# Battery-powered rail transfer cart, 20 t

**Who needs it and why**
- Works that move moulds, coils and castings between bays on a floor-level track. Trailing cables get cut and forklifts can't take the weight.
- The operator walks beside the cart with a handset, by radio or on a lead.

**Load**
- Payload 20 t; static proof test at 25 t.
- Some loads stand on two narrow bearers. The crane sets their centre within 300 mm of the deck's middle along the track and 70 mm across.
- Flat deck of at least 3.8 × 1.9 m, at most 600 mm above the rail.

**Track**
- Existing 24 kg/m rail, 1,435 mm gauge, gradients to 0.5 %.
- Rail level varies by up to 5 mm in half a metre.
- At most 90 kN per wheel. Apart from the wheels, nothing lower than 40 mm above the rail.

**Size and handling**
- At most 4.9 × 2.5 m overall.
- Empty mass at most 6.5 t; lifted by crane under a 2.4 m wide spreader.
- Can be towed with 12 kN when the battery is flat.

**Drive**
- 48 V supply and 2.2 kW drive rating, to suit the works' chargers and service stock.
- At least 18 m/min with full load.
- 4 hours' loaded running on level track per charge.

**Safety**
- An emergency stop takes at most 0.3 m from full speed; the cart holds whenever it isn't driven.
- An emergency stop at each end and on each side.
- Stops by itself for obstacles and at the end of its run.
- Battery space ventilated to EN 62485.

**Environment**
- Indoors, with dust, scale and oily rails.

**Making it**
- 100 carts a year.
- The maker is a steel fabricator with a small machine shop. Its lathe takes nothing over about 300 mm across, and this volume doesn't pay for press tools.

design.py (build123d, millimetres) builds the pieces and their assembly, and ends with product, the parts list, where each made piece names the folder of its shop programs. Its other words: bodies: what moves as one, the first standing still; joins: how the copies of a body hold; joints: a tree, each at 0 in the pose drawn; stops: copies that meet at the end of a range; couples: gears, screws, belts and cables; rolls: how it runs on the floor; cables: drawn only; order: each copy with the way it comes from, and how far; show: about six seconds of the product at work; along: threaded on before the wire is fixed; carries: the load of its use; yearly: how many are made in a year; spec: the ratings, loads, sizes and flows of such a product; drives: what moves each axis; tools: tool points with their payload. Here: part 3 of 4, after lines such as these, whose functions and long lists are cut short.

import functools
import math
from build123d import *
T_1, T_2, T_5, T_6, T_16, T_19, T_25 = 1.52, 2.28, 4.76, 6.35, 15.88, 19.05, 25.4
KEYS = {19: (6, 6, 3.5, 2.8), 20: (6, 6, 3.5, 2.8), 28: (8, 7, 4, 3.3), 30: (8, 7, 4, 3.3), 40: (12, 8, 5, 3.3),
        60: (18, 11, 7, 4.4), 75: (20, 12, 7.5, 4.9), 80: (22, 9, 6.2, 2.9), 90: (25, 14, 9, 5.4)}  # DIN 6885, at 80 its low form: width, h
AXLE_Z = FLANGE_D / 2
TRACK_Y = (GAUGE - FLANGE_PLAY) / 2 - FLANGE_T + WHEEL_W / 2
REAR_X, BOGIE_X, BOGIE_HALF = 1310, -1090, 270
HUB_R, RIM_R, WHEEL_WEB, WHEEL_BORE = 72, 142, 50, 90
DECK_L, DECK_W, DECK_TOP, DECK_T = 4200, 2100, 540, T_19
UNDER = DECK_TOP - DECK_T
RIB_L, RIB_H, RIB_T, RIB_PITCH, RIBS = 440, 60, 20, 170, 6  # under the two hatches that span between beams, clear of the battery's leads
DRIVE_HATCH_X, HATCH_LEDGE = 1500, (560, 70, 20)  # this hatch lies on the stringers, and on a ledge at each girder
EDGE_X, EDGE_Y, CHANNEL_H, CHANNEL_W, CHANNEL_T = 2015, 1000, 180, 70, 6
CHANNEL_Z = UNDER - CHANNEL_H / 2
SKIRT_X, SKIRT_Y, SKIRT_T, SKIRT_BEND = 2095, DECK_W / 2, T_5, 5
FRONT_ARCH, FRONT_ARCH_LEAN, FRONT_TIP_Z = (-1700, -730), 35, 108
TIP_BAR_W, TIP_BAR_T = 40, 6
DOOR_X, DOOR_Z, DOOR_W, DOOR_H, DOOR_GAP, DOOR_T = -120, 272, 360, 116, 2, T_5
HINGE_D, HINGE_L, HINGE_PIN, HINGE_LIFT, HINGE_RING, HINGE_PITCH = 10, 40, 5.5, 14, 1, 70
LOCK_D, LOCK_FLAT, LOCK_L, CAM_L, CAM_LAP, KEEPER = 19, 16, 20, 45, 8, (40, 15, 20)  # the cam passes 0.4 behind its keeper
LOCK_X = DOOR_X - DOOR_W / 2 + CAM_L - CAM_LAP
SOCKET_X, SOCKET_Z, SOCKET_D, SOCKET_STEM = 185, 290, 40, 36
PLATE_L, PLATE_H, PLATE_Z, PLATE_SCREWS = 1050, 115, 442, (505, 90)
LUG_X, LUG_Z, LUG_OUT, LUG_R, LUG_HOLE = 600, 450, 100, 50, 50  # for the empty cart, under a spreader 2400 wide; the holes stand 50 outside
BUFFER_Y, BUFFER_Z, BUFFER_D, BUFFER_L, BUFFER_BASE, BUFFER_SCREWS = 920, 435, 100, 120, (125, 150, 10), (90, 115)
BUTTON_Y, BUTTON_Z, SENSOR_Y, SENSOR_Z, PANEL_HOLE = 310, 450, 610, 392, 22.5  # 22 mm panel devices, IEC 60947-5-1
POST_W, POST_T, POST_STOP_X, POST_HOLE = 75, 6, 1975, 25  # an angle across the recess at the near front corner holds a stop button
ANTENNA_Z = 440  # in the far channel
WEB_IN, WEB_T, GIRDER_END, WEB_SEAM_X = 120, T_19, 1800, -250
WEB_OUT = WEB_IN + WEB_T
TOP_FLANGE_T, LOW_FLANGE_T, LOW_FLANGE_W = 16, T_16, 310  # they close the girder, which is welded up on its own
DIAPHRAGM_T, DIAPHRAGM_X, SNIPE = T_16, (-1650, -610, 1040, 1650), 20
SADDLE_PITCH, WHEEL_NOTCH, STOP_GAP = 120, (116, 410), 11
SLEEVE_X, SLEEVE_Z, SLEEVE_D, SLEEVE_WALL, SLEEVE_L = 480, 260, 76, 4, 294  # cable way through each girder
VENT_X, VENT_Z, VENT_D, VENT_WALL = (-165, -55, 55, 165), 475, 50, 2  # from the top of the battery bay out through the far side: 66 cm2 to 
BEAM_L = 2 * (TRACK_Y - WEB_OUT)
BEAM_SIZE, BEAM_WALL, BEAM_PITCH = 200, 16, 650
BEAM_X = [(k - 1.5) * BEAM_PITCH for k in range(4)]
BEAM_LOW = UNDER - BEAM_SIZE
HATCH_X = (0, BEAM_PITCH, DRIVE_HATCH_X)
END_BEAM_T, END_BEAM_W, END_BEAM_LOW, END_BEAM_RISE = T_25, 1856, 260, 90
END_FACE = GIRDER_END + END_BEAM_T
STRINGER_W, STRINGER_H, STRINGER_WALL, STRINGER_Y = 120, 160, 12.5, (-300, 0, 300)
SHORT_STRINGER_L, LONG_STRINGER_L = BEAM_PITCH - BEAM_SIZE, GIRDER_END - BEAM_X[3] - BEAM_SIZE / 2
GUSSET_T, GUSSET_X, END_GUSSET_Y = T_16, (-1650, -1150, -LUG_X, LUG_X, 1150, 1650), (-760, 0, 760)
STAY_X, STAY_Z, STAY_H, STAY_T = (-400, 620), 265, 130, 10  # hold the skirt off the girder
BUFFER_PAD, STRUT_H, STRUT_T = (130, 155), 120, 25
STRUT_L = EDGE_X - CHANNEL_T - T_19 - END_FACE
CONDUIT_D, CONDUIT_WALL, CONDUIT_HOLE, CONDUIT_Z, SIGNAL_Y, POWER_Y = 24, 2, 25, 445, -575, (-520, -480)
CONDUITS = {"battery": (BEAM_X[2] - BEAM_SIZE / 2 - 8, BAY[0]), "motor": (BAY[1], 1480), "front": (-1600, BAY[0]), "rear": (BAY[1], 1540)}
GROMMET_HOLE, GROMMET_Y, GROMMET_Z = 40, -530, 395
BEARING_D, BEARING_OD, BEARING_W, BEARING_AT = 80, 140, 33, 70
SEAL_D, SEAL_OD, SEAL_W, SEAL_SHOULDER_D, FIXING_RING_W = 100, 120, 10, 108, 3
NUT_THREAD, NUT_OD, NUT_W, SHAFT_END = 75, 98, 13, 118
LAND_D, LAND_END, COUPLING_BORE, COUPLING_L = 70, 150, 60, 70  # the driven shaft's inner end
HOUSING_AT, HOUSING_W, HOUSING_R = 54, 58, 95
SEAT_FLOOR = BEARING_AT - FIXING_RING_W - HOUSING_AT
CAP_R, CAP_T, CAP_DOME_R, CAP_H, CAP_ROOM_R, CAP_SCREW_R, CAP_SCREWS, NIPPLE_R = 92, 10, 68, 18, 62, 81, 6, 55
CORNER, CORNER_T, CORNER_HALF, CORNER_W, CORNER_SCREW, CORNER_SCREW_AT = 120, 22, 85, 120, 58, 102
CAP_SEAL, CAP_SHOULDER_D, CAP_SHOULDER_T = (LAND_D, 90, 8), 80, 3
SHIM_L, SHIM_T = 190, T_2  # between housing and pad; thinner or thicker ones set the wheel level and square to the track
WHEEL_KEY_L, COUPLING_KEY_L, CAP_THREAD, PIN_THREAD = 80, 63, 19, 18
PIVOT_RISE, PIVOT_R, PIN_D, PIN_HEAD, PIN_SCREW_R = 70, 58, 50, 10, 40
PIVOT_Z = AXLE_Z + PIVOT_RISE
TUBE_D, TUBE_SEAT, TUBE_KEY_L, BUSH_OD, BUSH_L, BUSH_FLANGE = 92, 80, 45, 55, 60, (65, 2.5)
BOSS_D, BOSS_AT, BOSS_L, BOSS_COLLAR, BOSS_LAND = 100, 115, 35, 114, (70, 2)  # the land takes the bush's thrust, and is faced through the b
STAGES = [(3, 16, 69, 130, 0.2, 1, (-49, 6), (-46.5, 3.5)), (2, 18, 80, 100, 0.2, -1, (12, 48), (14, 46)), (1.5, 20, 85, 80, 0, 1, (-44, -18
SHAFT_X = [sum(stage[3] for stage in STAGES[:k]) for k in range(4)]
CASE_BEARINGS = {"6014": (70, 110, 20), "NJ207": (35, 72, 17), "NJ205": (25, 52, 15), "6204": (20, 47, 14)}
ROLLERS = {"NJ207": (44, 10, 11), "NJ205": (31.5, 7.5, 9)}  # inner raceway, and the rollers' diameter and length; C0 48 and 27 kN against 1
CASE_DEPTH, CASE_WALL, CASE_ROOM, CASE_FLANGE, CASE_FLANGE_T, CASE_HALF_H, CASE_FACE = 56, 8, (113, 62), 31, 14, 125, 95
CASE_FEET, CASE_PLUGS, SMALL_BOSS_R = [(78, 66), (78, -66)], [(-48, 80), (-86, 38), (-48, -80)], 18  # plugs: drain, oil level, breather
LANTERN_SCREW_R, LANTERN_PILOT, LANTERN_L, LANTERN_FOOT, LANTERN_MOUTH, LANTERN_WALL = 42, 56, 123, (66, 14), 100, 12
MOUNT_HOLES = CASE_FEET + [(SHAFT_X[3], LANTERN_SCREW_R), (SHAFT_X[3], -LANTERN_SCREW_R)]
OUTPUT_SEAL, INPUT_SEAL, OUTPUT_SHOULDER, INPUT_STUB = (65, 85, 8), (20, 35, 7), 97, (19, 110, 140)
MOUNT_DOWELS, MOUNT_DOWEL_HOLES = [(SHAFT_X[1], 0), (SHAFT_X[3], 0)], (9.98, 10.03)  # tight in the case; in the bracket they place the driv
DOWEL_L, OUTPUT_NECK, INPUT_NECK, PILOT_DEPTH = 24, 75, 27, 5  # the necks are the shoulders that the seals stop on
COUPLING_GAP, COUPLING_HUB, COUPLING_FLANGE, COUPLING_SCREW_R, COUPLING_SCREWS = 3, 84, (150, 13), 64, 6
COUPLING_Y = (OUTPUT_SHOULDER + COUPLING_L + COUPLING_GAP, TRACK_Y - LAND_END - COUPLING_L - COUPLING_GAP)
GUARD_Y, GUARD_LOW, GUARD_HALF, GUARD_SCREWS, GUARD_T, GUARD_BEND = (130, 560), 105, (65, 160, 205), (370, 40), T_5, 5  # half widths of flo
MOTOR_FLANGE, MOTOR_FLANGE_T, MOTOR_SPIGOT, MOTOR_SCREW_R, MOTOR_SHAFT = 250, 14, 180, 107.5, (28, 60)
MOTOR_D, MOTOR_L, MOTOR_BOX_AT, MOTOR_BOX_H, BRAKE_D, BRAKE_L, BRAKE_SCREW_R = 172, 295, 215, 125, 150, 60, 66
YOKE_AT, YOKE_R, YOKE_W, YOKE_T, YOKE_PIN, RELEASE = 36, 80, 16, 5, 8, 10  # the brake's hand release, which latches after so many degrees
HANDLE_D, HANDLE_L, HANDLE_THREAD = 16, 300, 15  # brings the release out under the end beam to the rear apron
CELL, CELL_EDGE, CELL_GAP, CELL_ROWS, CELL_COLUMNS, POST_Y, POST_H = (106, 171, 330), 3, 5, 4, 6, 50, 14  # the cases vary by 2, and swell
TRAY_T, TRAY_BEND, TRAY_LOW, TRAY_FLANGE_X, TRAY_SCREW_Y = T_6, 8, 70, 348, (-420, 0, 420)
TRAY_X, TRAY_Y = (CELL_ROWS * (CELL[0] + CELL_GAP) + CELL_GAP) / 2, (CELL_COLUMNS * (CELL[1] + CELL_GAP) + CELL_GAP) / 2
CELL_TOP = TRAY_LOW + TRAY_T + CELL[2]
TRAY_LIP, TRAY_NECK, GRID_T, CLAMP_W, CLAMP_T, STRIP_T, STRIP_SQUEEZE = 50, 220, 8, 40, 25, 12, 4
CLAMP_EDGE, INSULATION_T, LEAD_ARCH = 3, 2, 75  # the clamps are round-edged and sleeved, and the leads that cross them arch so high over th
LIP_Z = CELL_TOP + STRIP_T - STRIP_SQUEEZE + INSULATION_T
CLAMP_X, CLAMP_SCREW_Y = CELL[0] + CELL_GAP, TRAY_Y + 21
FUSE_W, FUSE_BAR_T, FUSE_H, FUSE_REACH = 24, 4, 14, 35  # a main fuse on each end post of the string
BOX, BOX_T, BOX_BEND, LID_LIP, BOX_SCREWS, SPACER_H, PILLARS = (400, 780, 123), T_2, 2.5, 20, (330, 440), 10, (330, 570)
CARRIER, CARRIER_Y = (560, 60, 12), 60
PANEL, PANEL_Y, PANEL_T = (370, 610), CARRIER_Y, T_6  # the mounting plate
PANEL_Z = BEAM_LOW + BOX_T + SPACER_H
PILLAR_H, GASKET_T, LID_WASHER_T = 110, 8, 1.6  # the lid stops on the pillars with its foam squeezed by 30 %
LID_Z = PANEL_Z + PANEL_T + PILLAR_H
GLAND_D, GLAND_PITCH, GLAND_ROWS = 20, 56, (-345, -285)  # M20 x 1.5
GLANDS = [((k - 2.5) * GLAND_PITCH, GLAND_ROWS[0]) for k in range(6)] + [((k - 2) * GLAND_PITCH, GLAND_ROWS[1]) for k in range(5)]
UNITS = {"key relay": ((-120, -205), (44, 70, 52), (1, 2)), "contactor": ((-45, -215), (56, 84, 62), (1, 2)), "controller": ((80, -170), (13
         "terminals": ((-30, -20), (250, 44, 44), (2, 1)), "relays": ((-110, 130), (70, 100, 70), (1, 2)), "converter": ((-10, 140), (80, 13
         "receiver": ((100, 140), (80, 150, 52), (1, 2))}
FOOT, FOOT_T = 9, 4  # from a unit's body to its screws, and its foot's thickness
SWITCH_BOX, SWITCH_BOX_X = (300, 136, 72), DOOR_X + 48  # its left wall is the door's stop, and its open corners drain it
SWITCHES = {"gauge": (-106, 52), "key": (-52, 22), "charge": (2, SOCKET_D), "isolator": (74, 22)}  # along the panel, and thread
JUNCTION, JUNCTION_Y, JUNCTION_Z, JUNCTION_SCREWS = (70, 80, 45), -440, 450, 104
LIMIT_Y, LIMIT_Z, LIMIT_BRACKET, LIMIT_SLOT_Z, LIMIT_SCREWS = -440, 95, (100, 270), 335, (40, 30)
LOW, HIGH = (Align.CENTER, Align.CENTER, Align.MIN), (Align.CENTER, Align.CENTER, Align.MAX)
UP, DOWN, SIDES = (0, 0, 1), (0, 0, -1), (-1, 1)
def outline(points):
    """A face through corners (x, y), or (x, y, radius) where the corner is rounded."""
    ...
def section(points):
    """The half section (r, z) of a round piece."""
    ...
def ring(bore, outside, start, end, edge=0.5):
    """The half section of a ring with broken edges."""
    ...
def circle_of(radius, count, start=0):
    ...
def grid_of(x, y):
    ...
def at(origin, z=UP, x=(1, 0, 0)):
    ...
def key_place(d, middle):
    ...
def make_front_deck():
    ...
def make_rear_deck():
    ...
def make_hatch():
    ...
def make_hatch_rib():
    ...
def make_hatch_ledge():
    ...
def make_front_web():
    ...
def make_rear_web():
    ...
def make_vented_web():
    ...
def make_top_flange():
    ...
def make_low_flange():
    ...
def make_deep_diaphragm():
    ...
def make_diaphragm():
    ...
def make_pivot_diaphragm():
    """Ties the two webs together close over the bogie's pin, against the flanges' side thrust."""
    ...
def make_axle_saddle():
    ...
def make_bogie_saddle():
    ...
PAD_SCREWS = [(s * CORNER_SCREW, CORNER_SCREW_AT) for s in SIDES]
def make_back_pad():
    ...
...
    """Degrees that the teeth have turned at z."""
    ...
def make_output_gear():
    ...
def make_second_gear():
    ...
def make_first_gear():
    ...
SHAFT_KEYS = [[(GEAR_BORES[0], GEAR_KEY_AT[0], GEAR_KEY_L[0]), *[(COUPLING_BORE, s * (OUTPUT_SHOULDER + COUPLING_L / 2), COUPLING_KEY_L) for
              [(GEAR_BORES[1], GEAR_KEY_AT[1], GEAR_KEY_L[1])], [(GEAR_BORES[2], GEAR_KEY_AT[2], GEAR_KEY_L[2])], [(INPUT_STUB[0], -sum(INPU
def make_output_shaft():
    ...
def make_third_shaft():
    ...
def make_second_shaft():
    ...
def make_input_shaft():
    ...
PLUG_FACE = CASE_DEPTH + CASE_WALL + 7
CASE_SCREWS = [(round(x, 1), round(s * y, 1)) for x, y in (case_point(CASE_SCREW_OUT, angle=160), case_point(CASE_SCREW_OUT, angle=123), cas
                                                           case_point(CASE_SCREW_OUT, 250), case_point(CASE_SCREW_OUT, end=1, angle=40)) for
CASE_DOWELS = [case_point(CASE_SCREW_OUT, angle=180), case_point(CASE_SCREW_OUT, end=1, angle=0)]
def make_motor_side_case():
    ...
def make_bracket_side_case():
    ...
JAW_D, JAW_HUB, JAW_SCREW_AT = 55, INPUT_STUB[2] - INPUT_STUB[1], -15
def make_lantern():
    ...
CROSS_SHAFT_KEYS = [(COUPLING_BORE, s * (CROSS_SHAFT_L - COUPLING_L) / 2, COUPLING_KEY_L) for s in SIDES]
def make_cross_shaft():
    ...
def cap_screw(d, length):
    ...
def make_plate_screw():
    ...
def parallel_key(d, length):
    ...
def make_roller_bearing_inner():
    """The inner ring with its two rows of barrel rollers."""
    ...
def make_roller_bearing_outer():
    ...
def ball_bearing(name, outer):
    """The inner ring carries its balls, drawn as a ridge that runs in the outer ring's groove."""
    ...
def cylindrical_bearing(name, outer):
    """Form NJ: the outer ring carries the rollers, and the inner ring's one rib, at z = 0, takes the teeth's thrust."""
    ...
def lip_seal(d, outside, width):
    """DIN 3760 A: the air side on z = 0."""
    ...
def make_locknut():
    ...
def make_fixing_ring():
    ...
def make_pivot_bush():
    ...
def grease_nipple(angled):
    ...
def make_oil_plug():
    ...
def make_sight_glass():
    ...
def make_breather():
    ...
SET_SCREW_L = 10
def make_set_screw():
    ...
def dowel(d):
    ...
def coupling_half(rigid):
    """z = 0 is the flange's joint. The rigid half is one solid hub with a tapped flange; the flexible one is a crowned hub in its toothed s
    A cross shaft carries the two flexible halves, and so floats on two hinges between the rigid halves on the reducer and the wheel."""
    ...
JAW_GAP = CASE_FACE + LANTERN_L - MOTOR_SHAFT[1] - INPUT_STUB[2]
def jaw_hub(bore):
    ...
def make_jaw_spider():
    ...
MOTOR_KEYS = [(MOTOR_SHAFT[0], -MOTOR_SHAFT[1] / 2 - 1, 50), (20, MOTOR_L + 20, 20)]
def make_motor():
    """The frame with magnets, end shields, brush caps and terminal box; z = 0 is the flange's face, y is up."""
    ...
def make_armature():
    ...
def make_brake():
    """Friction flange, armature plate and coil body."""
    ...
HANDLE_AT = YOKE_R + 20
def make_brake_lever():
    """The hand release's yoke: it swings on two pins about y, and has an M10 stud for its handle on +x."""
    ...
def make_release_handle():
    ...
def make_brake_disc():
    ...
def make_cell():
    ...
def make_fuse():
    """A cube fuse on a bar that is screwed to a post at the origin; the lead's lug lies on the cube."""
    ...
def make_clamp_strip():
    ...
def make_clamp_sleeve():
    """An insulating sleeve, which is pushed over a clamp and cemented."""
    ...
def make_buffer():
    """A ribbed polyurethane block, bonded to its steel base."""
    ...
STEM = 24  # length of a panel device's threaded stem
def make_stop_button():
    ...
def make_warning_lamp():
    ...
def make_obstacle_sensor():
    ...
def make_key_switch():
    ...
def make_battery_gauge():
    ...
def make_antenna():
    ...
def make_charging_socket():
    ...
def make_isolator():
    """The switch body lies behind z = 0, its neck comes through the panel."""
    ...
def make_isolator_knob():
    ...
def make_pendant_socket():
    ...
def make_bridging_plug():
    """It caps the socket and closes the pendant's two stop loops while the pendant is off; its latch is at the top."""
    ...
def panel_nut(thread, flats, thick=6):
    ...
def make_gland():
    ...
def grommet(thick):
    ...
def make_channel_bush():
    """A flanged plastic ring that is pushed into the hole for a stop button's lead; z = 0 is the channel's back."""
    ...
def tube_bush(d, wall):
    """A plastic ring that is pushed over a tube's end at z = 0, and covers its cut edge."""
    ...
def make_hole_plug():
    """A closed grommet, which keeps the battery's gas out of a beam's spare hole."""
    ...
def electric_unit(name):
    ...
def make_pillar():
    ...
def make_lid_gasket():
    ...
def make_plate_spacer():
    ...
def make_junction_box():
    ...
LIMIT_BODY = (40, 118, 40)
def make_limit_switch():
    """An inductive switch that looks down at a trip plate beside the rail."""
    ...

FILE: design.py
def hinge_half(lower):
    """A weld-on bullet hinge along z; the pin stands in the lower half, and each half is drawn with the weld that holds it on its sheet."""
    r, pin, half, gap, way = HINGE_D / 2, HINGE_PIN / 2, HINGE_L / 2, HINGE_RING / 2, 1 if lower else -1
    with BuildPart() as hinge:
        revolve(section([(0, -half), (r, -half, 3.6), (r, -gap), (pin, -gap), (pin, HINGE_LIFT - 1), (pin - 1, HINGE_LIFT), (0, HINGE_LIFT)] if lower else
                        [(pin + 0.1, gap), (r, gap), (r, half, 3.6), (0, half), (0, HINGE_LIFT + 1), (pin + 0.1, HINGE_LIFT + 1)]), Axis.Z)
        extrude(Plane.XY.offset(-5 * way) * outline([(way * 4, 0), (way * 9, r), (way * 1.5, r), (way * 1.5, 3.5)]), half - 9, (0, 0, -way))
    return hinge.part


def make_hinge_ring():
    return turned(ring(HINGE_PIN + 0.2, HINGE_D - 0.2, -HINGE_RING / 2, HINGE_RING / 2, 0.1))


CAM_T, CAM_W, CAM_SQUARE, LOCK_HEAD = 2, 16, 7, 2.5
CAM_ROOT = -LOCK_L - 0.2


def make_lock_barrel():
    with BuildPart() as barrel:
        Cylinder(LOCK_D / 2, LOCK_L, align=HIGH)
        Box(LOCK_D, LOCK_FLAT, 2 * LOCK_L, mode=Mode.INTERSECT)
        Cylinder(11.5, LOCK_HEAD, align=LOW)
        chamfer(barrel.edges().group_by(Axis.Z)[-1], 1)
        Hole(6.55)
    return barrel.part


def make_lock_plug():
    with BuildPart() as plug:
        with Locations((0, 0, CAM_ROOT)):
            Cylinder(6.5, LOCK_HEAD - CAM_ROOT, align=LOW)
            Box(CAM_SQUARE, CAM_SQUARE, CAM_T - 0.3, align=HIGH)
            Cylinder(5 / 2, 20, mode=Mode.SUBTRACT)
        with Locations((0, 0, LOCK_HEAD)):
            Box(2.3, 7, 14, mode=Mode.SUBTRACT)
    return plug.part


def make_lock_cam():
    """It reaches behind the keeper at -x."""
    with BuildPart() as cam:
        with BuildSketch(Plane.XY.offset(CAM_ROOT)):
            with Locations((CAM_W / 2, 0)):
                RectangleRounded(CAM_L + CAM_W / 2, CAM_W, 4, align=(Align.MAX, Align.CENTER))
            Rectangle(CAM_SQUARE + 0.1, CAM_SQUARE + 0.1, mode=Mode.SUBTRACT)
        extrude(amount=-CAM_T)
    return cam.part


# ======== Where the copies stand. Near side first, and on each side the outer one first

OVER = Rot(180, 0, 0)
BOTH_WAYS = [Location(), OVER]


def lengthwise(y, thick):
    """For a plate drawn in x and height, centred on y."""
    return at((0, y + thick / 2, 0), (0, -1, 0))


def crosswise(x, y, thick):
    """For a plate drawn in y and height, centred on x."""
    return at((x - thick / 2, y, 0), (1, 0, 0), (0, 1, 0))


def on_side(x, y, z, side):
    return at((x, side * y, z), (0, side, 0), (-side, 0, 0))


def on_end(x, y, z, end, out=1):
    return at((end * x, y, z), (end * out, 0, 0), (0, end * out, 0))


def spots(place, points, z=0):
    return [place * Pos(x, y, z) for x, y in points]


def on_key(hub, bore):
    """For the set screw of a jaw hub, with its tip on the key."""
    _, height, deep, _ = KEYS[bore]
    return hub * at((bore / 2 - deep + height + SET_SCREW_L, 0, JAW_SCREW_AT), (1, 0, 0), UP)


def in_girders(xs):
    return [crosswise(x, s * TRACK_Y, DIAPHRAGM_T) for s in SIDES for x in xs]


DECK_HALVES = [Pos(0, 0, DECK_TOP) * OVER, Pos(0, 0, UNDER)]
WEBS = [lengthwise(s * (TRACK_Y + way * (WEB_IN + WEB_T / 2)), WEB_T) for s in SIDES for way in (1, -1)]
BOGIE_WHEEL_X = [BOGIE_X + e * BOGIE_HALF for e in SIDES]
WHEEL_SPOTS = [(REAR_X, s) for s in SIDES] + [(x, s) for s in SIDES for x in BOGIE_WHEEL_X]
WHEELS = [at((x, s * TRACK_Y, AXLE_Z), (0, s, 0)) for x, s in WHEEL_SPOTS]
STATIONS = [at((x, s * (TRACK_Y + way * HOUSING_AT), AXLE_Z), (0, s * way, 0), UP if x == REAR_X and s * way > 0 else (-s * way, 0, 0))
            for x, s in WHEEL_SPOTS for way in (1, -1)]  # a bearing seat on each side of each wheel
CAPS = [seat * Pos(0, 0, HOUSING_W) for seat in STATIONS]
THROUGH = (1, 3)  # the stations that a driven shaft passes through
BLIND = [j for j in range(len(STATIONS)) if j not in THROUGH]
PADS = [seat * face for seat in STATIONS[:4] for face in PAD_FACES]
TOP_SEATS = [p for p, pad in enumerate(PADS) if pad.z_axis.direction.Z < -0.5]  # a housing's other pad is behind it
BACK_SEATS = [p for p in range(len(PADS)) if p not in TOP_SEATS]
PIVOTS = [at((BOGIE_X, s * TRACK_Y, PIVOT_Z), (0, s, 0)) for s in SIDES]
TUBES = [at(pivot.position, pivot.z_axis.direction, UP) for pivot in PIVOTS]
ROCKERS = [at((BOGIE_X, s * (TRACK_Y + way * HOUSING_AT), AXLE_Z), (0, s * way, 0), (-s * way, 0, 0)) for s in SIDES for way in (1, -1)]
BUFFERS = [on_end(EDGE_X, s * BUFFER_Y, BUFFER_Z, e) for e in SIDES for s in SIDES]


def meshing_angles():
    """How each reducer shaft is turned so that its pinion's teeth stand in the gaps of the wheel before it."""
    angles = [0]
    for stage, (_, small, large, *_, (z, _)) in enumerate(STAGES):
        angles.append(math.remainder(180 - 180 / small - angles[-1] * large / small - twist(stage, True, z), 360 / small))
    return angles


REDUCER = at((REAR_X, 0, AXLE_Z), (0, 1, 0))
CASES = [REDUCER * OVER, REDUCER]
SHAFTS = [REDUCER * Pos(x, 0, 0) * Rot(0, 0, angle) for x, angle in zip(SHAFT_X, meshing_angles())]
CASE_SEATS = [[case * Pos(x, 0, CASE_DEPTH) for case in CASES] for x in SHAFT_X]
LANTERN = CASES[0] * Pos(SHAFT_X[3], 0, CASE_FACE)
MOTOR = LANTERN * Pos(0, 0, LANTERN_L)
YOKE = MOTOR * Pos(0, 0, MOTOR_L + YOKE_AT)
ARMATURE_PLACE = SHAFTS[3] * OVER * Pos(0, 0, CASE_FACE + LANTERN_L)
JAWS = SHAFTS[3] * OVER * Pos(0, 0, INPUT_STUB[2])
MOTOR_HUB = JAWS * Pos(0, 0, JAW_GAP) * OVER
GUARDS = [Pos(REAR_X, s * GUARD_MIDDLE, 0) * Rot(0, 0, 90 - 90 * s) for s in SIDES]
CROSS_SHAFTS = [at((REAR_X, s * sum(COUPLING_Y) / 2, AXLE_Z), (0, s, 0)) for s in SIDES]
COUPLINGS = [at((REAR_X, s * y, AXLE_Z), (0, s * way, 0)) for s in SIDES for y, way in zip(COUPLING_Y, (1, -1))]  # z points into the cross shaft
COUPLING_KEYS = ([wheel * key_place(COUPLING_BORE, -LAND_END - COUPLING_L / 2) for wheel in WHEELS[:2]] + [SHAFTS[0] * key_place(*key[:2]) for key in SHAFT_KEYS[0][1:]]
                 + [shaft * key_place(*key[:2]) for shaft in CROSS_SHAFTS for key in CROSS_SHAFT_KEYS])

CONTROL_BOX = Pos(HATCH_X[1], 0, BEAM_LOW)
MOUNTING_PLATE = Pos(HATCH_X[1], PANEL_Y, PANEL_Z)
UNIT_PLACES = {name: MOUNTING_PLATE * Pos(*UNITS[name][0], PANEL_T) for name in UNITS}
GLAND_PLACES = [CONTROL_BOX * Pos(x, y) * OVER for x, y in GLANDS]
SWITCH_PANEL = on_side(SWITCH_BOX_X, SKIRT_Y - SKIRT_T - SWITCH_BOX[2], DOOR_Z, -1)
SWITCH_PLACES = {name: SWITCH_PANEL * Pos(x, 0, BOX_T * (name != "isolator")) for name, (x, _) in SWITCHES.items()}
LOCK = on_side(LOCK_X, SKIRT_Y, DOOR_Z, -1)
SOCKET = on_side(SOCKET_X, SKIRT_Y, SOCKET_Z, -1)
ANTENNA = on_side(SLEEVE_X, EDGE_Y, ANTENNA_Z, 1)
HINGE_AT = (DOOR_X + DOOR_W / 2 - DOOR_GAP / 2, -SKIRT_Y - HINGE_D / 2)
HINGES = [Pos(*HINGE_AT, DOOR_Z + s * HINGE_PITCH / 2) for s in SIDES]
NAME_PLATE = on_side(0, EDGE_Y, PLATE_Z, -1)
POSTS = [at((e * (EDGE_X - POST_W), e * SKIRT_Y, UNDER), (0, -e, 0), DOWN) for e in SIDES]
STOPS = [on_end(EDGE_X, -BUTTON_Y, BUTTON_Z, e) for e in SIDES] + [on_side(e * POST_STOP_X, SKIRT_Y, BUTTON_Z, e) for e in SIDES]

LAMPS = [on_end(EDGE_X, BUTTON_Y, BUTTON_Z, e) for e in SIDES]
SENSORS = [on_end(EDGE_X, s * SENSOR_Y, SENSOR_Z, e) for e in SIDES for s in SIDES]
JUNCTIONS = [on_end(GIRDER_END, JUNCTION_Y, JUNCTION_Z, e, -1) for e in SIDES]
LIMITS = [on_end(GIRDER_END, LIMIT_Y, 0, e, -1) for e in SIDES]
CELL_SPOTS = [((row - (CELL_ROWS - 1) / 2) * (CELL[0] + CELL_GAP), (-1) ** row * (column - (CELL_COLUMNS - 1) / 2) * (CELL[1] + CELL_GAP))
              for row in range(CELL_ROWS) for column in range(CELL_COLUMNS)]  # in the order of the series string
FUSES = [Pos(*CELL_SPOTS[k]) * Pos(0, -POST_Y, CELL_TOP + POST_H) for k in (-1, 0)]  # plus and minus
CLAMPS = [Pos(e * CLAMP_X, 0, LIP_Z + CLAMP_T / 2) * Rot(0, 0, 90) for e in SIDES]
END_GUSSETS = [at((e * END_FACE, y + e * GUSSET_T / 2, 0), (0, -e, 0), (e, 0, 0)) for e in SIDES for y in END_GUSSET_Y]
CONDUIT_RUNS = [*[(run, y) for run in ("battery", "motor") for y in POWER_Y], ("front", SIGNAL_Y), ("rear", SIGNAL_Y)]
LONG_STRINGERS = [Pos(e * (GIRDER_END - LONG_STRINGER_L / 2), y, UNDER - STRINGER_H / 2) for e in SIDES for y in STRINGER_Y]
GUSSET_GROMMET_X = (END_FACE + EDGE_X) / 2

if __name__ == "__main__":
    def each(places, piece):
        return [place * piece for place in places]

    assembly = Compound(children=[
        *each(DECK_HALVES, make_front_deck()),  # Front deck
        *each(DECK_HALVES, make_rear_deck()),  # Rear deck
        *each([Pos(x, 0, UNDER) for x in HATCH_X], make_hatch()),  # Hatch
        *each([Pos(x, (k - (RIBS - 1) / 2) * RIB_PITCH, UNDER - RIB_H / 2) for x in HATCH_X[:2] for k in range(RIBS)], make_hatch_rib()),  # Hatch rib
        *each([Pos(DRIVE_HATCH_X, s * (BEAM_L - HATCH_LEDGE[1]) / 2, UNDER - HATCH_LEDGE[2] / 2) for s in SIDES], make_hatch_ledge()),  # Hatch ledge
        *each(WEBS, make_front_web()),  # Front web
        *each(WEBS[:2], make_rear_web()),  # Rear web
        *each(WEBS[2:], make_vented_web()),  # Vented web
        *each([Pos(x, BEAM_L / 2, VENT_Z) * Rot(0, 0, 90) for x in VENT_X], make_vent_tube()),  # Vent tube
        *each([Pos(0, s * TRACK_Y, UNDER - TOP_FLANGE_T / 2) for s in SIDES], make_top_flange()),  # Top flange
        *each([Pos(0, s * TRACK_Y, 0) for s in SIDES], make_low_flange()),  # Low flange
        *each(in_girders(BEAM_X[1:3]), make_deep_diaphragm()),  # Deep diaphragm
        *each(in_girders(DIAPHRAGM_X), make_diaphragm()),  # Diaphragm
        *each(in_girders([BOGIE_X]), make_pivot_diaphragm()),  # Pivot diaphragm
        *each(in_girders([REAR_X + e * SADDLE_PITCH / 2 for e in SIDES]), make_axle_saddle()),  # Axle saddle
        *each(in_girders(BOGIE_WHEEL_X), make_bogie_saddle()),  # Bogie saddle
        *each([PADS[p] * Pos(0, 0, -SHIM_T) for p in TOP_SEATS], make_seat_pad()),  # Seat pad
        *each([PADS[p] * Pos(0, 0, -SHIM_T) for p in BACK_SEATS], make_back_pad()),  # Back pad
        *each([pad * Pos(0, 0, -SHIM_T) for pad in PADS], make_seat_shim()),  # Seat shim
        *each([pivot * way * Pos(0, 0, BOSS_AT) for pivot in PIVOTS for way in BOTH_WAYS], make_pivot_boss()),  # Pivot boss
        *each([Pos(SLEEVE_X, s * TRACK_Y - SLEEVE_L / 2, SLEEVE_Z) * Rot(0, 0, 90) for s in SIDES], make_cable_sleeve()),  # Cable sleeve
        *each([Pos(x, 0, UNDER - BEAM_SIZE / 2) * Rot(0, 0, 90) for x in BEAM_X[::3]], make_cross_beam()),  # Cross beam
        *each([Pos(x, 0, UNDER - BEAM_SIZE / 2) * Rot(0, 0, 90) for x in BEAM_X[1:3]], make_battery_beam()),  # Battery beam
        *each([crosswise(e * (GIRDER_END + END_BEAM_T / 2), 0, END_BEAM_T) for e in SIDES], make_end_beam()),  # End beam
        *each([Pos(-BEAM_PITCH, y, UNDER - STRINGER_H / 2) for y in STRINGER_Y], make_short_stringer()),  # Short stringer
        *each(LONG_STRINGERS[:3] + LONG_STRINGERS[4:5], make_long_stringer()),  # Long stringer
        *each(LONG_STRINGERS[3::2], make_guard_stringer()),  # Guard stringer
        lengthwise(CASE_FACE + T_19 / 2, T_19) * make_reducer_bracket(),  # Reducer bracket-1
        *each([Pos(HATCH_X[1], CARRIER_Y + s * BOX_SCREWS[1] / 2, BEAM_LOW - CARRIER[2] / 2) for s in SIDES], make_box_carrier()),  # Box carrier
        *each([Pos(CONDUITS["battery"][0], y, CONDUIT_Z) for y in POWER_Y], make_battery_conduit()),  # Battery conduit
        *each([Pos(CONDUITS["motor"][0], y, CONDUIT_Z) for y in POWER_Y], make_motor_conduit()),  # Motor conduit
        Pos(CONDUITS["front"][0], SIGNAL_Y, CONDUIT_Z) * make_front_conduit(),  # Front conduit-1
        Pos(CONDUITS["rear"][0], SIGNAL_Y, CONDUIT_Z) * make_rear_conduit(),  # Rear conduit-1
        *each([at((x - s * GUSSET_T / 2, s * (TRACK_Y + WEB_OUT), 0), (s, 0, 0), (0, s, 0)) for s in SIDES for x in GUSSET_X], make_side_gusset()),  # Side gusset
        *each(END_GUSSETS, make_end_gusset()),  # End gusset
        *each([Pos(x, s * (TRACK_Y + WEB_OUT + STAY_L / 2), STAY_Z) * Rot(0, 0, 90) for s in SIDES for x in STAY_X], make_skirt_stay()),  # Skirt stay
        *each([Pos(e * (END_FACE + STRUT_L / 2), s * (END_BEAM_W - STRUT_T) / 2, BUFFER_Z) for e in SIDES for s in SIDES], make_buffer_strut()),  # Buffer strut
        *each([place * Pos(0, 0, -CHANNEL_T - T_19) for place in BUFFERS], make_buffer_pad()),  # Buffer pad
        Pos(0, -EDGE_Y, CHANNEL_Z) * make_near_channel(),  # Near channel-1
        Pos(0, EDGE_Y, CHANNEL_Z) * Rot(0, 0, 180) * make_far_channel(),  # Far channel-1
        *each([Pos(e * EDGE_X, 0, CHANNEL_Z) * Rot(0, 0, 90 * e) for e in SIDES], make_end_channel()),  # End channel
        *each([at((e * LUG_X - s * T_25 / 2, s * EDGE_Y, 0), (s, 0, 0), (0, s, 0)) for s in SIDES for e in SIDES], make_lifting_lug()),  # Lifting lug
        *each([at((e * EDGE_X, e * T_25 / 2, 0), (0, -e, 0), (e, 0, 0)) for e in SIDES], make_tow_lug()),  # Tow lug
        Pos(0, -SKIRT_Y, 0) * make_near_front_skirt(),  # Near front skirt-1
        Pos(0, -SKIRT_Y, 0) * make_near_middle_skirt(),  # Near middle skirt-1
        Pos(0, -SKIRT_Y, 0) * make_near_rear_skirt(),  # Near rear skirt-1
        Pos(0, SKIRT_Y, 0) * make_far_front_skirt(),  # Far front skirt-1
        Pos(0, SKIRT_Y, 0) * make_far_middle_skirt(),  # Far middle skirt-1
        Pos(0, SKIRT_Y, 0) * make_far_rear_skirt(),  # Far rear skirt-1
        *each([Pos(e * SKIRT_X, 0, 0) * Rot(0, 0, 90 * e) for e in SIDES], make_apron()),  # Apron
        *each([at((FRONT_ARCH[0] - TIP_BAR_T / 2, s * (SKIRT_Y - SKIRT_T - TIP_BAR_W / 2), FRONT_TIP_Z + 5 + TIP_BAR_L / 2), (1, 0, 0), UP) for s in SIDES], make_tip_bar()),  # Tip bar
        *each(POSTS, make_corner_post()),  # Corner post
        SWITCH_PANEL * make_switch_box(),  # Switch box-1
        on_side(DOOR_X, SKIRT_Y - DOOR_T, DOOR_Z, -1) * make_door(),  # Door-1
        *each(HINGES, hinge_half(True)),  # Hinge pin half
        *each(HINGES, make_hinge_ring()),  # Hinge ring
        *each(HINGES, hinge_half(False)),  # Hinge cup half
        Pos(DOOR_X - (DOOR_W + KEEPER[2]) / 2, SKIRT_T - SKIRT_Y + KEEPER[1] / 2, DOOR_Z) * Rot(0, 90, 0) * make_lock_keeper(),  # Lock keeper-1
        LOCK * make_lock_barrel(),  # Lock barrel-1
        LOCK * make_lock_plug(),  # Lock plug-1
        LOCK * make_lock_cam(),  # Lock cam-1
        LOCK * Pos(0, 0, CAM_ROOT - CAM_T) * OVER * cap_screw(5, 10),  # Cam screw-1
        LOCK * Pos(0, 0, -DOOR_T) * panel_nut(LOCK_D, 22, 3),  # Lock nut-1
        NAME_PLATE * make_name_plate(),  # Name plate-1
        *each(spots(NAME_PLATE, PLATE_HOLES, T_1), make_plate_screw()),  # Plate screw
        *each(BUFFERS, make_buffer()),  # Buffer
        *each([spot for place in BUFFERS for spot in spots(place, grid_of(*BUFFER_SCREWS), BUFFER_BASE[2])], cap_screw(12, 35)),  # Buffer screw
        *each(WHEELS, make_wheel()),  # Wheel
        *each(WHEELS[:2], make_driven_shaft()),  # Driven shaft
        *each(WHEELS[2:], make_idle_shaft()),  # Idle shaft
        *each([wheel * key_place(WHEEL_BORE, 0) for wheel in WHEELS], parallel_key(WHEEL_BORE, WHEEL_KEY_L)),  # Wheel key
        *each(WHEELS, make_wheel_spacer()),  # Wheel spacer
        *each(STATIONS[:4], make_corner_housing()),  # Corner housing
        *each([spot for pad in PADS for spot in spots(pad, PAD_SCREWS, CORNER_T)], cap_screw(20, 50)),  # Housing screw
        *each(ROCKERS, make_rocker()),  # Rocker
        *each(TUBES, make_pivot_tube()),  # Pivot tube
        *each([tube * key_place(*key[:2]) for tube in TUBES for key in TUBE_KEYS], parallel_key(TUBE_SEAT, TUBE_KEY_L)),  # Rocker key
        *each([pivot * way * Pos(0, 0, TUBE_END) for pivot in PIVOTS for way in BOTH_WAYS], make_pivot_bush()),  # Pivot bush
        *each(PIVOTS, make_pivot_pin()),  # Pivot pin
        *each([spot for pivot in PIVOTS for spot in spots(pivot * OVER, circle_of(PIN_SCREW_R, 2), PIN_END + PIN_HEAD)], cap_screw(8, 25)),  # Pin screw
        *each([seat * Pos(0, 0, SEAT_FLOOR) * OVER for seat in STATIONS], lip_seal(SEAL_D, SEAL_OD, SEAL_W)),  # Wheel seal
        *each([seat * Pos(0, 0, BEARING_AT - HOUSING_AT) for seat in STATIONS], make_roller_bearing_inner()),  # Wheel bearing inner
        *each([seat * Pos(0, 0, BEARING_AT - HOUSING_AT) for seat in STATIONS], make_roller_bearing_outer()),  # Wheel bearing outer
        *each([seat * Pos(0, 0, BEARING_AT + BEARING_W - HOUSING_AT) for seat in STATIONS], make_locknut()),  # Locknut
        *each([seat * Pos(0, 0, SEAT_FLOOR + k * (FIXING_RING_W + BEARING_W)) for seat in STATIONS[::2] for k in range(2)], make_fixing_ring()),  # Fixing ring
        *each([CAPS[j] for j in BLIND], make_blind_cap()),  # Blind cap
        *each([CAPS[j] for j in THROUGH], make_through_cap()),  # Through cap
        *each([CAPS[j] * Pos(0, 0, CAP_H) * OVER for j in THROUGH], lip_seal(*CAP_SEAL)),  # Cap seal
        *each([spot for place in CAPS for spot in spots(place, circle_of(CAP_SCREW_R, CAP_SCREWS), CAP_T)], cap_screw(8, 25)),  # Cap screw
        *each([CAPS[j] * Pos(0, 0, CAP_H) for j in BLIND], grease_nipple(False)),  # Grease nipple
        *each([CAPS[j] * Rot(0, 0, 225) * Pos(NIPPLE_R, 0, CAP_H) for j in THROUGH], grease_nipple(True)),  # Angled nipple
        CASES[0] * make_motor_side_case(),  # Motor side case-1
        CASES[1] * make_bracket_side_case(),  # Bracket side case-1
        *each(spots(CASES[0], CASE_SCREWS, CASE_FLANGE_T - 1), cap_screw(8, 25)),  # Case screw
        *each(spots(CASES[1], CASE_DOWELS, -DOWEL_L / 2), dowel(8)),  # Case dowel
        *each(spots(CASES[1], MOUNT_DOWELS, CASE_FACE - DOWEL_L / 2), dowel(10)),  # Mount dowel
        CASES[1] * Pos(*CASE_PLUGS[0], PLUG_FACE) * make_oil_plug(),  # Oil plug-1
        CASES[1] * Pos(*CASE_PLUGS[1], PLUG_FACE) * make_sight_glass(),  # Sight glass-1
        CASES[1] * Pos(*CASE_PLUGS[2], PLUG_FACE) * make_breather(),  # Breather-1
        *each(spots(CASES[1], MOUNT_HOLES, CASE_FACE + T_19), cap_screw(12, 40)),  # Mount screw
        SHAFTS[0] * make_output_shaft(),  # Output shaft-1
        SHAFTS[1] * make_third_shaft(),  # Third shaft-1
        SHAFTS[2] * make_second_shaft(),  # Second shaft-1
        SHAFTS[3] * make_input_shaft(),  # Input shaft-1
        SHAFTS[0] * make_output_gear(),  # Output gear-1
        SHAFTS[1] * make_second_gear(),  # Second gear-1
        SHAFTS[2] * make_first_gear(),  # First gear-1
        SHAFTS[0] * key_place(*SHAFT_KEYS[0][0][:2]) * parallel_key(*SHAFT_KEYS[0][0][::2]),  # Output gear key-1
        SHAFTS[1] * key_place(*SHAFT_KEYS[1][0][:2]) * parallel_key(*SHAFT_KEYS[1][0][::2]),  # Second gear key-1
        SHAFTS[2] * key_place(*SHAFT_KEYS[2][0][:2]) * parallel_key(*SHAFT_KEYS[2][0][::2]),  # First gear key-1
        *each([SHAFTS[3] * key_place(*SHAFT_KEYS[3][0][:2]), ARMATURE_PLACE * key_place(*MOTOR_KEYS[1][:2])], parallel_key(*MOTOR_KEYS[1][::2])),  # Small key
        *each(CASE_SEATS[0], ball_bearing("6014", False)),  # Bearing 6014 inner
        *each(CASE_SEATS[0], ball_bearing("6014", True)),  # Bearing 6014 outer
        *each(CASE_SEATS[1], cylindrical_bearing("NJ207", False)),  # Bearing NJ207 inner
        *each(CASE_SEATS[1], cylindrical_bearing("NJ207", True)),  # Bearing NJ207 outer
        *each(CASE_SEATS[2], cylindrical_bearing("NJ205", False)),  # Bearing NJ205 inner
        *each(CASE_SEATS[2], cylindrical_bearing("NJ205", True)),  # Bearing NJ205 outer
        *each(CASE_SEATS[3], ball_bearing("6204", False)),  # Bearing 6204 inner
        *each(CASE_SEATS[3], ball_bearing("6204", True)),  # Bearing 6204 outer
        *each([case * Pos(0, 0, CASE_FACE - k * OUTPUT_SEAL[2]) * OVER for case in CASES for k in (1, 0)], lip_seal(*OUTPUT_SEAL)),  # Output seal
        *each([LANTERN * Pos(0, 0, -PILOT_DEPTH - k * INPUT_SEAL[2]) * OVER for k in (1, 0)], lip_seal(*INPUT_SEAL)),  # Input seal
        LANTERN * make_lantern(),  # Lantern-1
        *each(spots(LANTERN, circle_of(LANTERN_SCREW_R, 4, 45), LANTERN_FOOT[1]), cap_screw(10, 30)),  # Lantern screw
        JAWS * jaw_hub(INPUT_STUB[0]),  # Input jaw hub-1
        JAWS * make_jaw_spider(),  # Jaw spider-1
        MOTOR_HUB * jaw_hub(MOTOR_SHAFT[0]),  # Motor jaw hub-1
        *each([on_key(MOTOR_HUB, MOTOR_SHAFT[0]), on_key(JAWS, INPUT_STUB[0])], make_set_screw()),  # Hub screw
        MOTOR * make_motor(),  # Motor-1
        ARMATURE_PLACE * make_armature(),  # Armature-1
        ARMATURE_PLACE * key_place(*MOTOR_KEYS[0][:2]) * parallel_key(*MOTOR_KEYS[0][::2]),  # Motor key-1
        *each(spots(MOTOR, circle_of(MOTOR_SCREW_R, 4, 45), MOTOR_FLANGE_T), cap_screw(12, 30)),  # Motor screw
        MOTOR * Pos(0, 0, MOTOR_L) * make_brake(),  # Brake-1
        YOKE * make_brake_lever(),  # Brake lever-1
        YOKE * Pos(HANDLE_AT, 0, 0) * make_release_handle(),  # Release handle-1
        ARMATURE_PLACE * Pos(0, 0, MOTOR_L) * make_brake_disc(),  # Brake disc-1
        *each(spots(MOTOR, circle_of(BRAKE_SCREW_R, 3, 30), MOTOR_L + BRAKE_L), cap_screw(6, 70)),  # Brake screw
        *each(CROSS_SHAFTS, make_cross_shaft()),  # Cross shaft
        *each(COUPLINGS, coupling_half(False)),  # Plain coupling half
        *each([place * OVER for place in COUPLINGS], coupling_half(True)),  # Tapped coupling half
        *each([spot for place in COUPLINGS for spot in spots(place, circle_of(COUPLING_SCREW_R, COUPLING_SCREWS), COUPLING_FLANGE[1])], cap_screw(10, 25)),  # Coupling screw
        *each(COUPLING_KEYS, parallel_key(COUPLING_BORE, COUPLING_KEY_L)),  # Coupling key
        *each(GUARDS, make_coupling_guard()),  # Coupling guard
        *each([spot * OVER for place in GUARDS for spot in spots(place, GUARD_HOLES, GUARD_TOP - GUARD_T)], cap_screw(8, 16)),  # Guard screw
        Location() * make_battery_tray(),  # Battery tray-1
        *each([Pos(0, s * TRAY_Y, 0) * Rot(0, 0, 90 - 90 * s) for s in SIDES], make_tray_end()),  # Tray end
        *each([Pos(x, y, BEAM_LOW - TRAY_T) * OVER for x in BEAM_X[1:3] for y in TRAY_SCREW_Y], cap_screw(12, 20)),  # Tray screw
        Pos(0, 0, TRAY_LOW + TRAY_T) * make_cell_grid(),  # Cell grid-1
        *each(spots(Location(), CELL_SPOTS, TRAY_LOW + TRAY_T), make_cell()),  # Cell
        *each(FUSES, make_fuse()),  # Fuse
        *each([place * Pos(0, 0, FUSE_BAR_T) for place in FUSES], cap_screw(8, 16)),  # Post screw
        *each(CLAMPS, make_cell_clamp()),  # Cell clamp
        *each(CLAMPS, make_clamp_sleeve()),  # Clamp sleeve
        *each([place * Pos(0, 0, -(CLAMP_T + STRIP_T) / 2 - INSULATION_T) for place in CLAMPS], make_clamp_strip()),  # Clamp strip
        *each(spots(Location(), grid_of(2 * CLAMP_X, 2 * CLAMP_SCREW_Y), LIP_Z + CLAMP_T), cap_screw(6, 35)),  # Clamp screw
        CONTROL_BOX * make_control_box(),  # Control box-1
        *each([CONTROL_BOX * lengthwise(s * (BOX[1] - BOX_T) / 2, BOX_T) for s in SIDES], make_box_end()),  # Box end
        Pos(HATCH_X[1], 0, LID_Z + BOX_T) * OVER * make_box_lid(),  # Box lid-1
        Pos(HATCH_X[1], 0, LID_Z) * make_lid_gasket(),  # Lid gasket-1
        MOUNTING_PLATE * make_mounting_plate(),  # Mounting plate-1
        *each(spots(MOUNTING_PLATE, grid_of(*BOX_SCREWS), -SPACER_H), make_plate_spacer()),  # Plate spacer
        *each(spots(MOUNTING_PLATE, grid_of(*BOX_SCREWS), PANEL_T), cap_screw(8, 30)),  # Box screw
        *each(spots(MOUNTING_PLATE, grid_of(*PILLARS), PANEL_T), make_pillar()),  # Pillar
        *each(spots(MOUNTING_PLATE, grid_of(*PILLARS), PANEL_T + PILLAR_H + BOX_T), turned(ring(6.4, 12, 0, LID_WASHER_T, 0.1))),  # Lid washer
        *each(spots(MOUNTING_PLATE, grid_of(*PILLARS), PANEL_T + PILLAR_H + BOX_T + LID_WASHER_T), cap_screw(6, 12)),  # Lid screw
        UNIT_PLACES["key relay"] * electric_unit("key relay"),  # Key relay-1
        UNIT_PLACES["contactor"] * electric_unit("contactor"),  # Contactor-1
        UNIT_PLACES["controller"] * electric_unit("controller"),  # Motor controller-1
        UNIT_PLACES["terminals"] * electric_unit("terminals"),  # Terminal rail-1
        UNIT_PLACES["relays"] * electric_unit("relays"),  # Safety relay-1
        UNIT_PLACES["converter"] * electric_unit("converter"),  # Converter-1
        UNIT_PLACES["receiver"] * electric_unit("receiver"),  # Radio receiver-1
        *each(spots(MOUNTING_PLATE, UNIT_SCREWS, PANEL_T + FOOT_T), cap_screw(5, 10)),  # Unit screw
        *each(GLAND_PLACES, make_gland()),  # Gland
        *each([place * Pos(0, 0, -BOX_T) for place in GLAND_PLACES], panel_nut(GLAND_D, 26)),  # Gland nut
        SWITCH_PLACES["gauge"] * make_battery_gauge(),  # Battery gauge-1
        SWITCH_PLACES["gauge"] * Pos(0, 0, -BOX_T) * panel_nut(SWITCHES["gauge"][1], 60),  # Gauge nut-1
        SWITCH_PLACES["key"] * make_key_switch(),  # Key switch-1
        SWITCH_PLACES["charge"] * make_charging_socket(),  # Charging socket-1
        SWITCH_PLACES["isolator"] * make_isolator(),  # Isolator-1
        SWITCH_PLACES["isolator"] * Pos(0, 0, 16) * make_isolator_knob(),  # Isolator knob-1
        SWITCH_PLACES["isolator"] * Pos(0, 0, 34) * cap_screw(5, 10),  # Knob screw-1
        SOCKET * make_pendant_socket(),  # Pendant socket-1
        SOCKET * make_bridging_plug(),  # Bridging plug-1
        *each([SOCKET * Pos(0, 0, -SKIRT_T), SWITCH_PLACES["charge"] * Pos(0, 0, -BOX_T)], panel_nut(SOCKET_D, 50)),  # Socket nut

        ANTENNA * make_antenna(),  # Antenna-1
        *each(STOPS, make_stop_button()),  # Stop button
        *each(LAMPS, make_warning_lamp()),  # Warning lamp
        *each(SENSORS, make_obstacle_sensor()),  # Obstacle sensor
        *each([*[place * Pos(0, 0, -CHANNEL_T) for place in LAMPS + SENSORS], SWITCH_PLACES["key"] * Pos(0, 0, -BOX_T), ANTENNA * Pos(0, 0, -CHANNEL_T),
               SWITCH_PLACES["isolator"] * Pos(0, 0, BOX_T) * OVER, *[place * Pos(0, 0, -wall) for place, wall in zip(STOPS, (CHANNEL_T, CHANNEL_T, POST_T, POST_T))]], panel_nut(22, 28)),  # Panel nut
        *each(JUNCTIONS, make_junction_box()),  # Junction box
        *each([spot for place in JUNCTIONS for spot in spots(place, [(0, s * JUNCTION_SCREWS / 2) for s in SIDES], 6)], cap_screw(8, 25)),  # Junction screw
        *each(LIMITS, make_limit_bracket()),  # Limit bracket
        *each([spot for place in LIMITS for spot in spots(place, [(s * LIMIT_SCREWS[0] / 2, LIMIT_SLOT_Z) for s in SIDES], T_6)], cap_screw(8, 25)),  # Bracket screw
        *each([place * Pos(0, LIMIT_Z, T_6) for place in LIMITS], make_limit_switch()),  # Limit switch
        *each([spot for place in LIMITS for spot in spots(place, LIMIT_HOLES, T_6 + LIMIT_BODY[2])], cap_screw(5, 45)),  # Limit screw
        *each([on_end(GIRDER_END, GROMMET_Y, GROMMET_Z, e) for e in SIDES], grommet(END_BEAM_T)),  # Beam grommet
        *each([place * Pos(GUSSET_GROMMET_X - END_FACE, GROMMET_Z) for place in END_GUSSETS[:2] + END_GUSSETS[4:]], grommet(GUSSET_T)),  # Gusset grommet
        *each([on_side(e * POST_STOP_X, EDGE_Y, BUTTON_Z, e) for e in SIDES], make_channel_bush()),  # Channel bush
        *each([at((x, y, CONDUIT_Z), (e, 0, 0), UP) for run, y in CONDUIT_RUNS for e, x in zip(SIDES, CONDUITS[run])], tube_bush(CONDUIT_D, CONDUIT_WALL)),  # Conduit bush
        *each([at((SLEEVE_X, s * TRACK_Y + way * SLEEVE_L / 2, SLEEVE_Z), (0, way, 0)) for s in SIDES for way in SIDES], tube_bush(SLEEVE_D, SLEEVE_WALL)),  # Sleeve bush
        *each([at((BEAM_X[1] + BEAM_SIZE / 2, y, UNDER - BEAM_SIZE / 2 + z), (1, 0, 0), UP) for y, z in CONDUIT_HOLES[1:]], make_hole_plug()),  # Hole plug
    ])


# ======== The product

RED, BLACK, BLUE = "#f8532c paint", "black paint", "dark blue paint"
X, Y, Z = Vector(1, 0, 0), Vector(0, 1, 0), Vector(0, 0, 1)


def nth(name, *numbers):
    return [f"{name}-{n}" for n in numbers]


def run_of(name, count, lot=0):
    """The copies of one lot, where each lot has count of them."""
    return nth(name, *range(lot * count + 1, (lot + 1) * count + 1))


def made(material, finish, *names):
    return {name: {"folder": name.lower().replace(" ", "_"), "material": material, "finish": finish} for name in names}


def thread(d, pitch, start, end, male=False, xy=(0, 0)):
    return {"male": male, "d": d, "pitch": pitch, "from": [*xy, start], "to": [*xy, end]}


def bought(name, material, finish, grams, *threads):
    return {"bought": name, "material": material, "finish": finish, "grams": grams, **({"threads": list(threads)} if threads else {})}


def steel(name, grams, *threads):
    return bought(name, "steel", "bright steel", grams, *threads)


def plastic(name, colour, grams, *threads):
    return bought(name, "PA6-GF30", f"{colour} plastic", grams, *threads)


def rubber(name, grams):
    return bought(name, "rubber NBR", "black rubber", grams)


def stem(d=22, length=STEM):
    return thread(d, 1.5, -length, 0, True)


def tapped_hub(bore, grams):
    return steel(f"jaw coupling hub size 24, bore {bore}, tapped M5", grams,
                 {"male": False, "d": 5, "pitch": 0.8, "from": [JAW_D / 2, 0, JAW_SCREW_AT], "to": [bore / 2 + KEYS[bore][3], 0, JAW_SCREW_AT]})


MOTOR_NAME = "DC traction motor 48 V 2.2 kW 1500 rpm 54 A, permanent magnet, with thermal switch, flange B5 FF215"
BRAKE_NAME = "spring-applied brake size 12, sprung for 27 N m, 24 V 40 W, bore 20, with flange, latching hand release and release contact"
LOCK_NAME, HINGE_NAME = "quarter-turn key lock, barrel 19 x 20, with a loose cam", "lift-off welding hinge, 10 x 40 with a 5.5 mm pin"
STOP_NAME, ISOLATOR_NAME = "emergency stop button 22 mm, 40 mm head, twist release, 2 NC 24 V, IP67 with M12 plug, panels to 8 mm", "battery isolator switch 48 V 200 A"
PENDANT_NAME = "pendant socket 10 pins 24 V with latching bridging plug, IP65"
# Screws are class 10.9, and all that hold running gear, drive, guards, buffers or battery are set with medium-strength thread locker.
SCREWS = {"Buffer screw": "M12x35", "Housing screw": "M20x50", "Pin screw": "M8x25", "Cap screw": "M8x25", "Case screw": "M8x25", "Mount screw": "M12x40", "Lantern screw": "M10x30",
          "Motor screw": "M12x30", "Brake screw": "M6x70", "Coupling screw": "M10x25", "Guard screw": "M8x16", "Tray screw": "M12x20", "Clamp screw": "M6x35", "Box screw": "M8x30", "Lid screw": "M6x12",
          "Unit screw": "M5x10", "Junction screw": "M8x25", "Bracket screw": "M8x25", "Limit screw": "M5x45", "Cam screw": "M5x10", "Knob screw": "M5x10", "Post screw": "M8x16"}
PIECES = {
    **made("mild steel S235", RED, "Front deck", "Rear deck", "Hatch", "Hatch rib", "Front web", "Rear web", "Top flange", "Low flange", "Deep diaphragm", "Diaphragm", "Axle saddle",
           "Bogie saddle", "Seat pad", "Pivot boss", "Cable sleeve", "Cross beam", "Battery beam", "End beam", "Short stringer", "Long stringer", "Reducer bracket", "Box carrier",
           "Battery conduit", "Motor conduit", "Front conduit", "Rear conduit", "Side gusset", "End gusset", "Skirt stay", "Buffer strut", "Buffer pad", "Near channel", "Far channel",
           "End channel", "Lifting lug", "Tow lug", "Near front skirt", "Near middle skirt", "Near rear skirt", "Far front skirt", "Far middle skirt", "Far rear skirt", "Apron",
           "Tip bar", "Switch box", "Door", "Lock keeper", "Guard stringer", "Pivot diaphragm", "Hatch ledge", "Vented web", "Vent tube", "Back pad", "Corner post"),
    **made("mild steel S235", "#ffbe3c paint", "Name plate"),
    **made("mild steel S235", BLACK, "Battery tray", "Tray end", "Cell clamp", "Limit bracket", "Coupling guard", "Release handle"),
    **made("mild steel S235", "light grey paint", "Control box", "Box end", "Box lid"),
    **made("mild steel S235", "zinc steel", "Mounting plate", "Seat shim"),
    **made("foam", "black rubber", "Cell grid"),
    **made("alloy steel 42CrMo4", "#2a2624 paint", "Wheel"),
    **made("alloy steel 42CrMo4", "bright steel", "Driven shaft", "Idle shaft", "Output shaft", "Pivot pin"),
    **made("steel C45", "bright steel", "Wheel spacer", "Pivot tube"),
    **made("steel C45", BLACK, "Cross shaft"),
    **made("ductile iron", BLACK, "Corner housing", "Rocker"),
    **made("cast iron", BLACK, "Blind cap", "Through cap"),
    **made("cast iron", BLUE, "Motor side case", "Bracket side case", "Lantern"),
    **made("case-hardening steel 16MnCr5", "bright steel", "Third shaft", "Second shaft", "Input shaft", "Output gear", "Second gear", "First gear"),
    **{name: {"bought": f"ISO4762 {size}", "finish": "blackened steel"} for name, size in SCREWS.items()},
    "Plate screw": {"bought": "ISO7380 M5x8"},
    "Hub screw": {"bought": "ISO4026 M5x10"},
    "Lid washer": {"bought": "NYLON M6"},  # seals the screw's hole
    "Case dowel": {"bought": "ISO2338 8x24"},
    "Mount dowel": {"bought": "ISO2338 10x24"},
    "Hinge pin half": bought(HINGE_NAME, "mild steel S235", RED, 14.2),
    "Hinge ring": bought(HINGE_NAME, "brass", "brass", 0.45),
    "Hinge cup half": bought(HINGE_NAME, "mild steel S235", RED, 9),
    "Lock barrel": bought(LOCK_NAME, "zinc die-cast", "chrome", 21, thread(LOCK_D, 1, -LOCK_L, 0, True)),
    "Lock plug": bought(LOCK_NAME, "zinc die-cast", "chrome", 16, thread(5, 0.8, CAM_ROOT - CAM_T + 0.3, CAM_ROOT + 10)),
    "Lock cam": steel("straight cam 45 for a 7 mm square", 12),
    "Lock nut": steel("lock nut M19 x 1", 4, thread(LOCK_D, 1, -3, 0)),
    "Buffer": bought("crane buffer 100 x 120, polyurethane on a steel base", "polyurethane", "#c8141a plastic", 2000),
    "Wheel key": steel("parallel key DIN6885 A 25 x 14 x 80", 205),
    "Rocker key": steel("low parallel key DIN6885-3 A 22 x 9 x 45", 62),
    "Coupling key": steel("parallel key DIN6885 A 18 x 11 x 63", 92),
    "Output gear key": steel("parallel key DIN6885 A 20 x 12 x 50", 86),
    "Second gear key": steel("parallel key DIN6885 A 12 x 8 x 36", 25),
    "First gear key": steel("parallel key DIN6885 A 8 x 7 x 28", 12),
    "Motor key": steel("parallel key DIN6885 A 8 x 7 x 50", 21),
    "Small key": steel("parallel key DIN6885 A 6 x 6 x 20", 5),
    "Pivot bush": bought("wrapped bronze bush with graphite pockets 50 x 55 x 60, flange 65", "bronze", "bronze", 230),
    "Wheel seal": rubber("rotary shaft seal 100 x 120 x 10, type A, nbr", 65),  # its lip faces the wheel, to keep dirt out and let spent grease pass
    "Cap seal": rubber("rotary shaft seal 70 x 90 x 8, type AS, nbr", 38),
    "Output seal": rubber("rotary shaft seal 65 x 85 x 8, type A, nbr", 35),
    "Input seal": rubber("rotary shaft seal 20 x 35 x 7, type A, nbr", 10),
    "Wheel bearing inner": steel("spherical roller bearing 22216, 80 x 140 x 33", 1300),
    "Wheel bearing outer": steel("spherical roller bearing 22216, 80 x 140 x 33", 750),
    **{f"Bearing {name} {part}": steel((f"cylindrical roller bearing {name} C3" if name in ROLLERS else f"ball bearing {name}") + f", {d} x {outside} x {width}", grams * share)
       for (name, (d, outside, width)), grams in zip(CASE_BEARINGS.items(), (600, 310, 140, 110)) for part, share in (("inner", 0.3), ("outer", 0.7))},
    "Locknut": steel("shaft locknut KMK15, M75 x 2, with locking insert", 280, thread(NUT_THREAD, 2, 0, NUT_W)),
    "Fixing ring": steel("bearing fixing ring 140 x 3", 65),
    "Grease nipple": steel("straight cone grease nipple M6", 3, thread(6, 1, -5.5, 0, True)),
    "Angled nipple": steel("square-bodied 90 degree grease nipple M6", 7, thread(6, 1, -5.5, 0, True)),
    "Oil plug": steel("screw plug DIN908 M16x1.5 with seal", 22, thread(16, 1.5, -12, 0, True)),
    "Sight glass": bought("oil sight glass M16x1.5 with seal", "brass", "brass", 24, thread(16, 1.5, -10, 0, True)),
    "Breather": bought("filler and breather plug M16x1.5 with seal, opens at 0.2 bar", "brass", "brass", 35, thread(16, 1.5, -10, 0, True)),
    "Input jaw hub": tapped_hub(INPUT_STUB[0], 560),
    "Jaw spider": bought("jaw coupling spider size 24, 92 Shore A, 35 N m", "TPU", "orange plastic", 20),
    "Motor jaw hub": tapped_hub(MOTOR_SHAFT[0], 480),
    "Motor": bought(MOTOR_NAME, "steel", BLUE, 31000, *[thread(6, 1, MOTOR_L - 16, MOTOR_L, xy=xy) for xy in circle_of(BRAKE_SCREW_R, 3, 30)]),
    "Armature": bought(MOTOR_NAME, "steel", "copper", 12000),
    "Brake": bought(BRAKE_NAME, "steel", "blackened steel", 5400),
    "Brake lever": bought(BRAKE_NAME, "steel", "zinc steel", 210, {"male": True, "d": 10, "pitch": 1.5, "from": [HANDLE_AT, 0, 0], "to": [HANDLE_AT + HANDLE_THREAD - 1, 0, 0]}),
    "Brake disc": bought(BRAKE_NAME, "steel", "grey steel", 500),
    "Plain coupling half": bought("flexible half of a flex-rigid gear coupling, crowned hub and sleeve, bore 60, 2800 N m, fitted holes", "steel", BLACK, 3400),
    "Tapped coupling half": bought("rigid flanged half of a flex-rigid gear coupling, bore 60, 2800 N m, tapped holes", "steel", BLACK, 2700,
                                   *[thread(10, 1.5, 0, COUPLING_FLANGE[1], xy=xy) for xy in circle_of(COUPLING_SCREW_R, COUPLING_SCREWS)]),
    "Cell": bought("sealed lead-acid battery cell 2 V 200 Ah", "ABS", "dark grey plastic", 13800, *[thread(8, 1.25, CELL[2], CELL[2] + POST_H, xy=(0, s * POST_Y)) for s in SIDES]),
    "Clamp sleeve": bought("PVC busbar sleeve for a 40 x 25 bar, 2 mm wall, 1 kV", "PVC", "black plastic", 360),
    "Clamp strip": bought("self-adhesive cellular EPDM strip 40 x 12", "foam", "black rubber", 75),
    "Lid gasket": bought("self-adhesive closed-cell foam sealing tape 10 x 8", "foam", "black rubber", 30),
    "Plate spacer": steel("spacer sleeve 8.4 x 18 x 10", 16),
    "Pillar": steel("hexagon standoff M6 x 110, male and female", 70, thread(6, 1, -10, 0, True), thread(6, 1, PILLAR_H - 16, PILLAR_H)),
    "Fuse": bought("battery terminal fuse 125 A 80 V DC on its copper bar, for an M8 post", "copper", "black plastic", 80),
    "Key relay": plastic("power relay 80 V DC 20 A, coil 48 V 2 W with suppressor", "black", 150),
    "Contactor": plastic("main contactor 48 V 150 A with blow-out and mirror contact, coil 24 V", "black", 700),
    "Motor controller": bought("reversing DC motor controller 48 V 150 A with ramps, brake output, and cut-outs for overload and stall", "aluminium", "dark grey paint", 1900),
    "Terminal rail": plastic("terminal rail, 13 multi-level blocks with fuses of 32 A for charging and 5 A for control", "grey", 350),
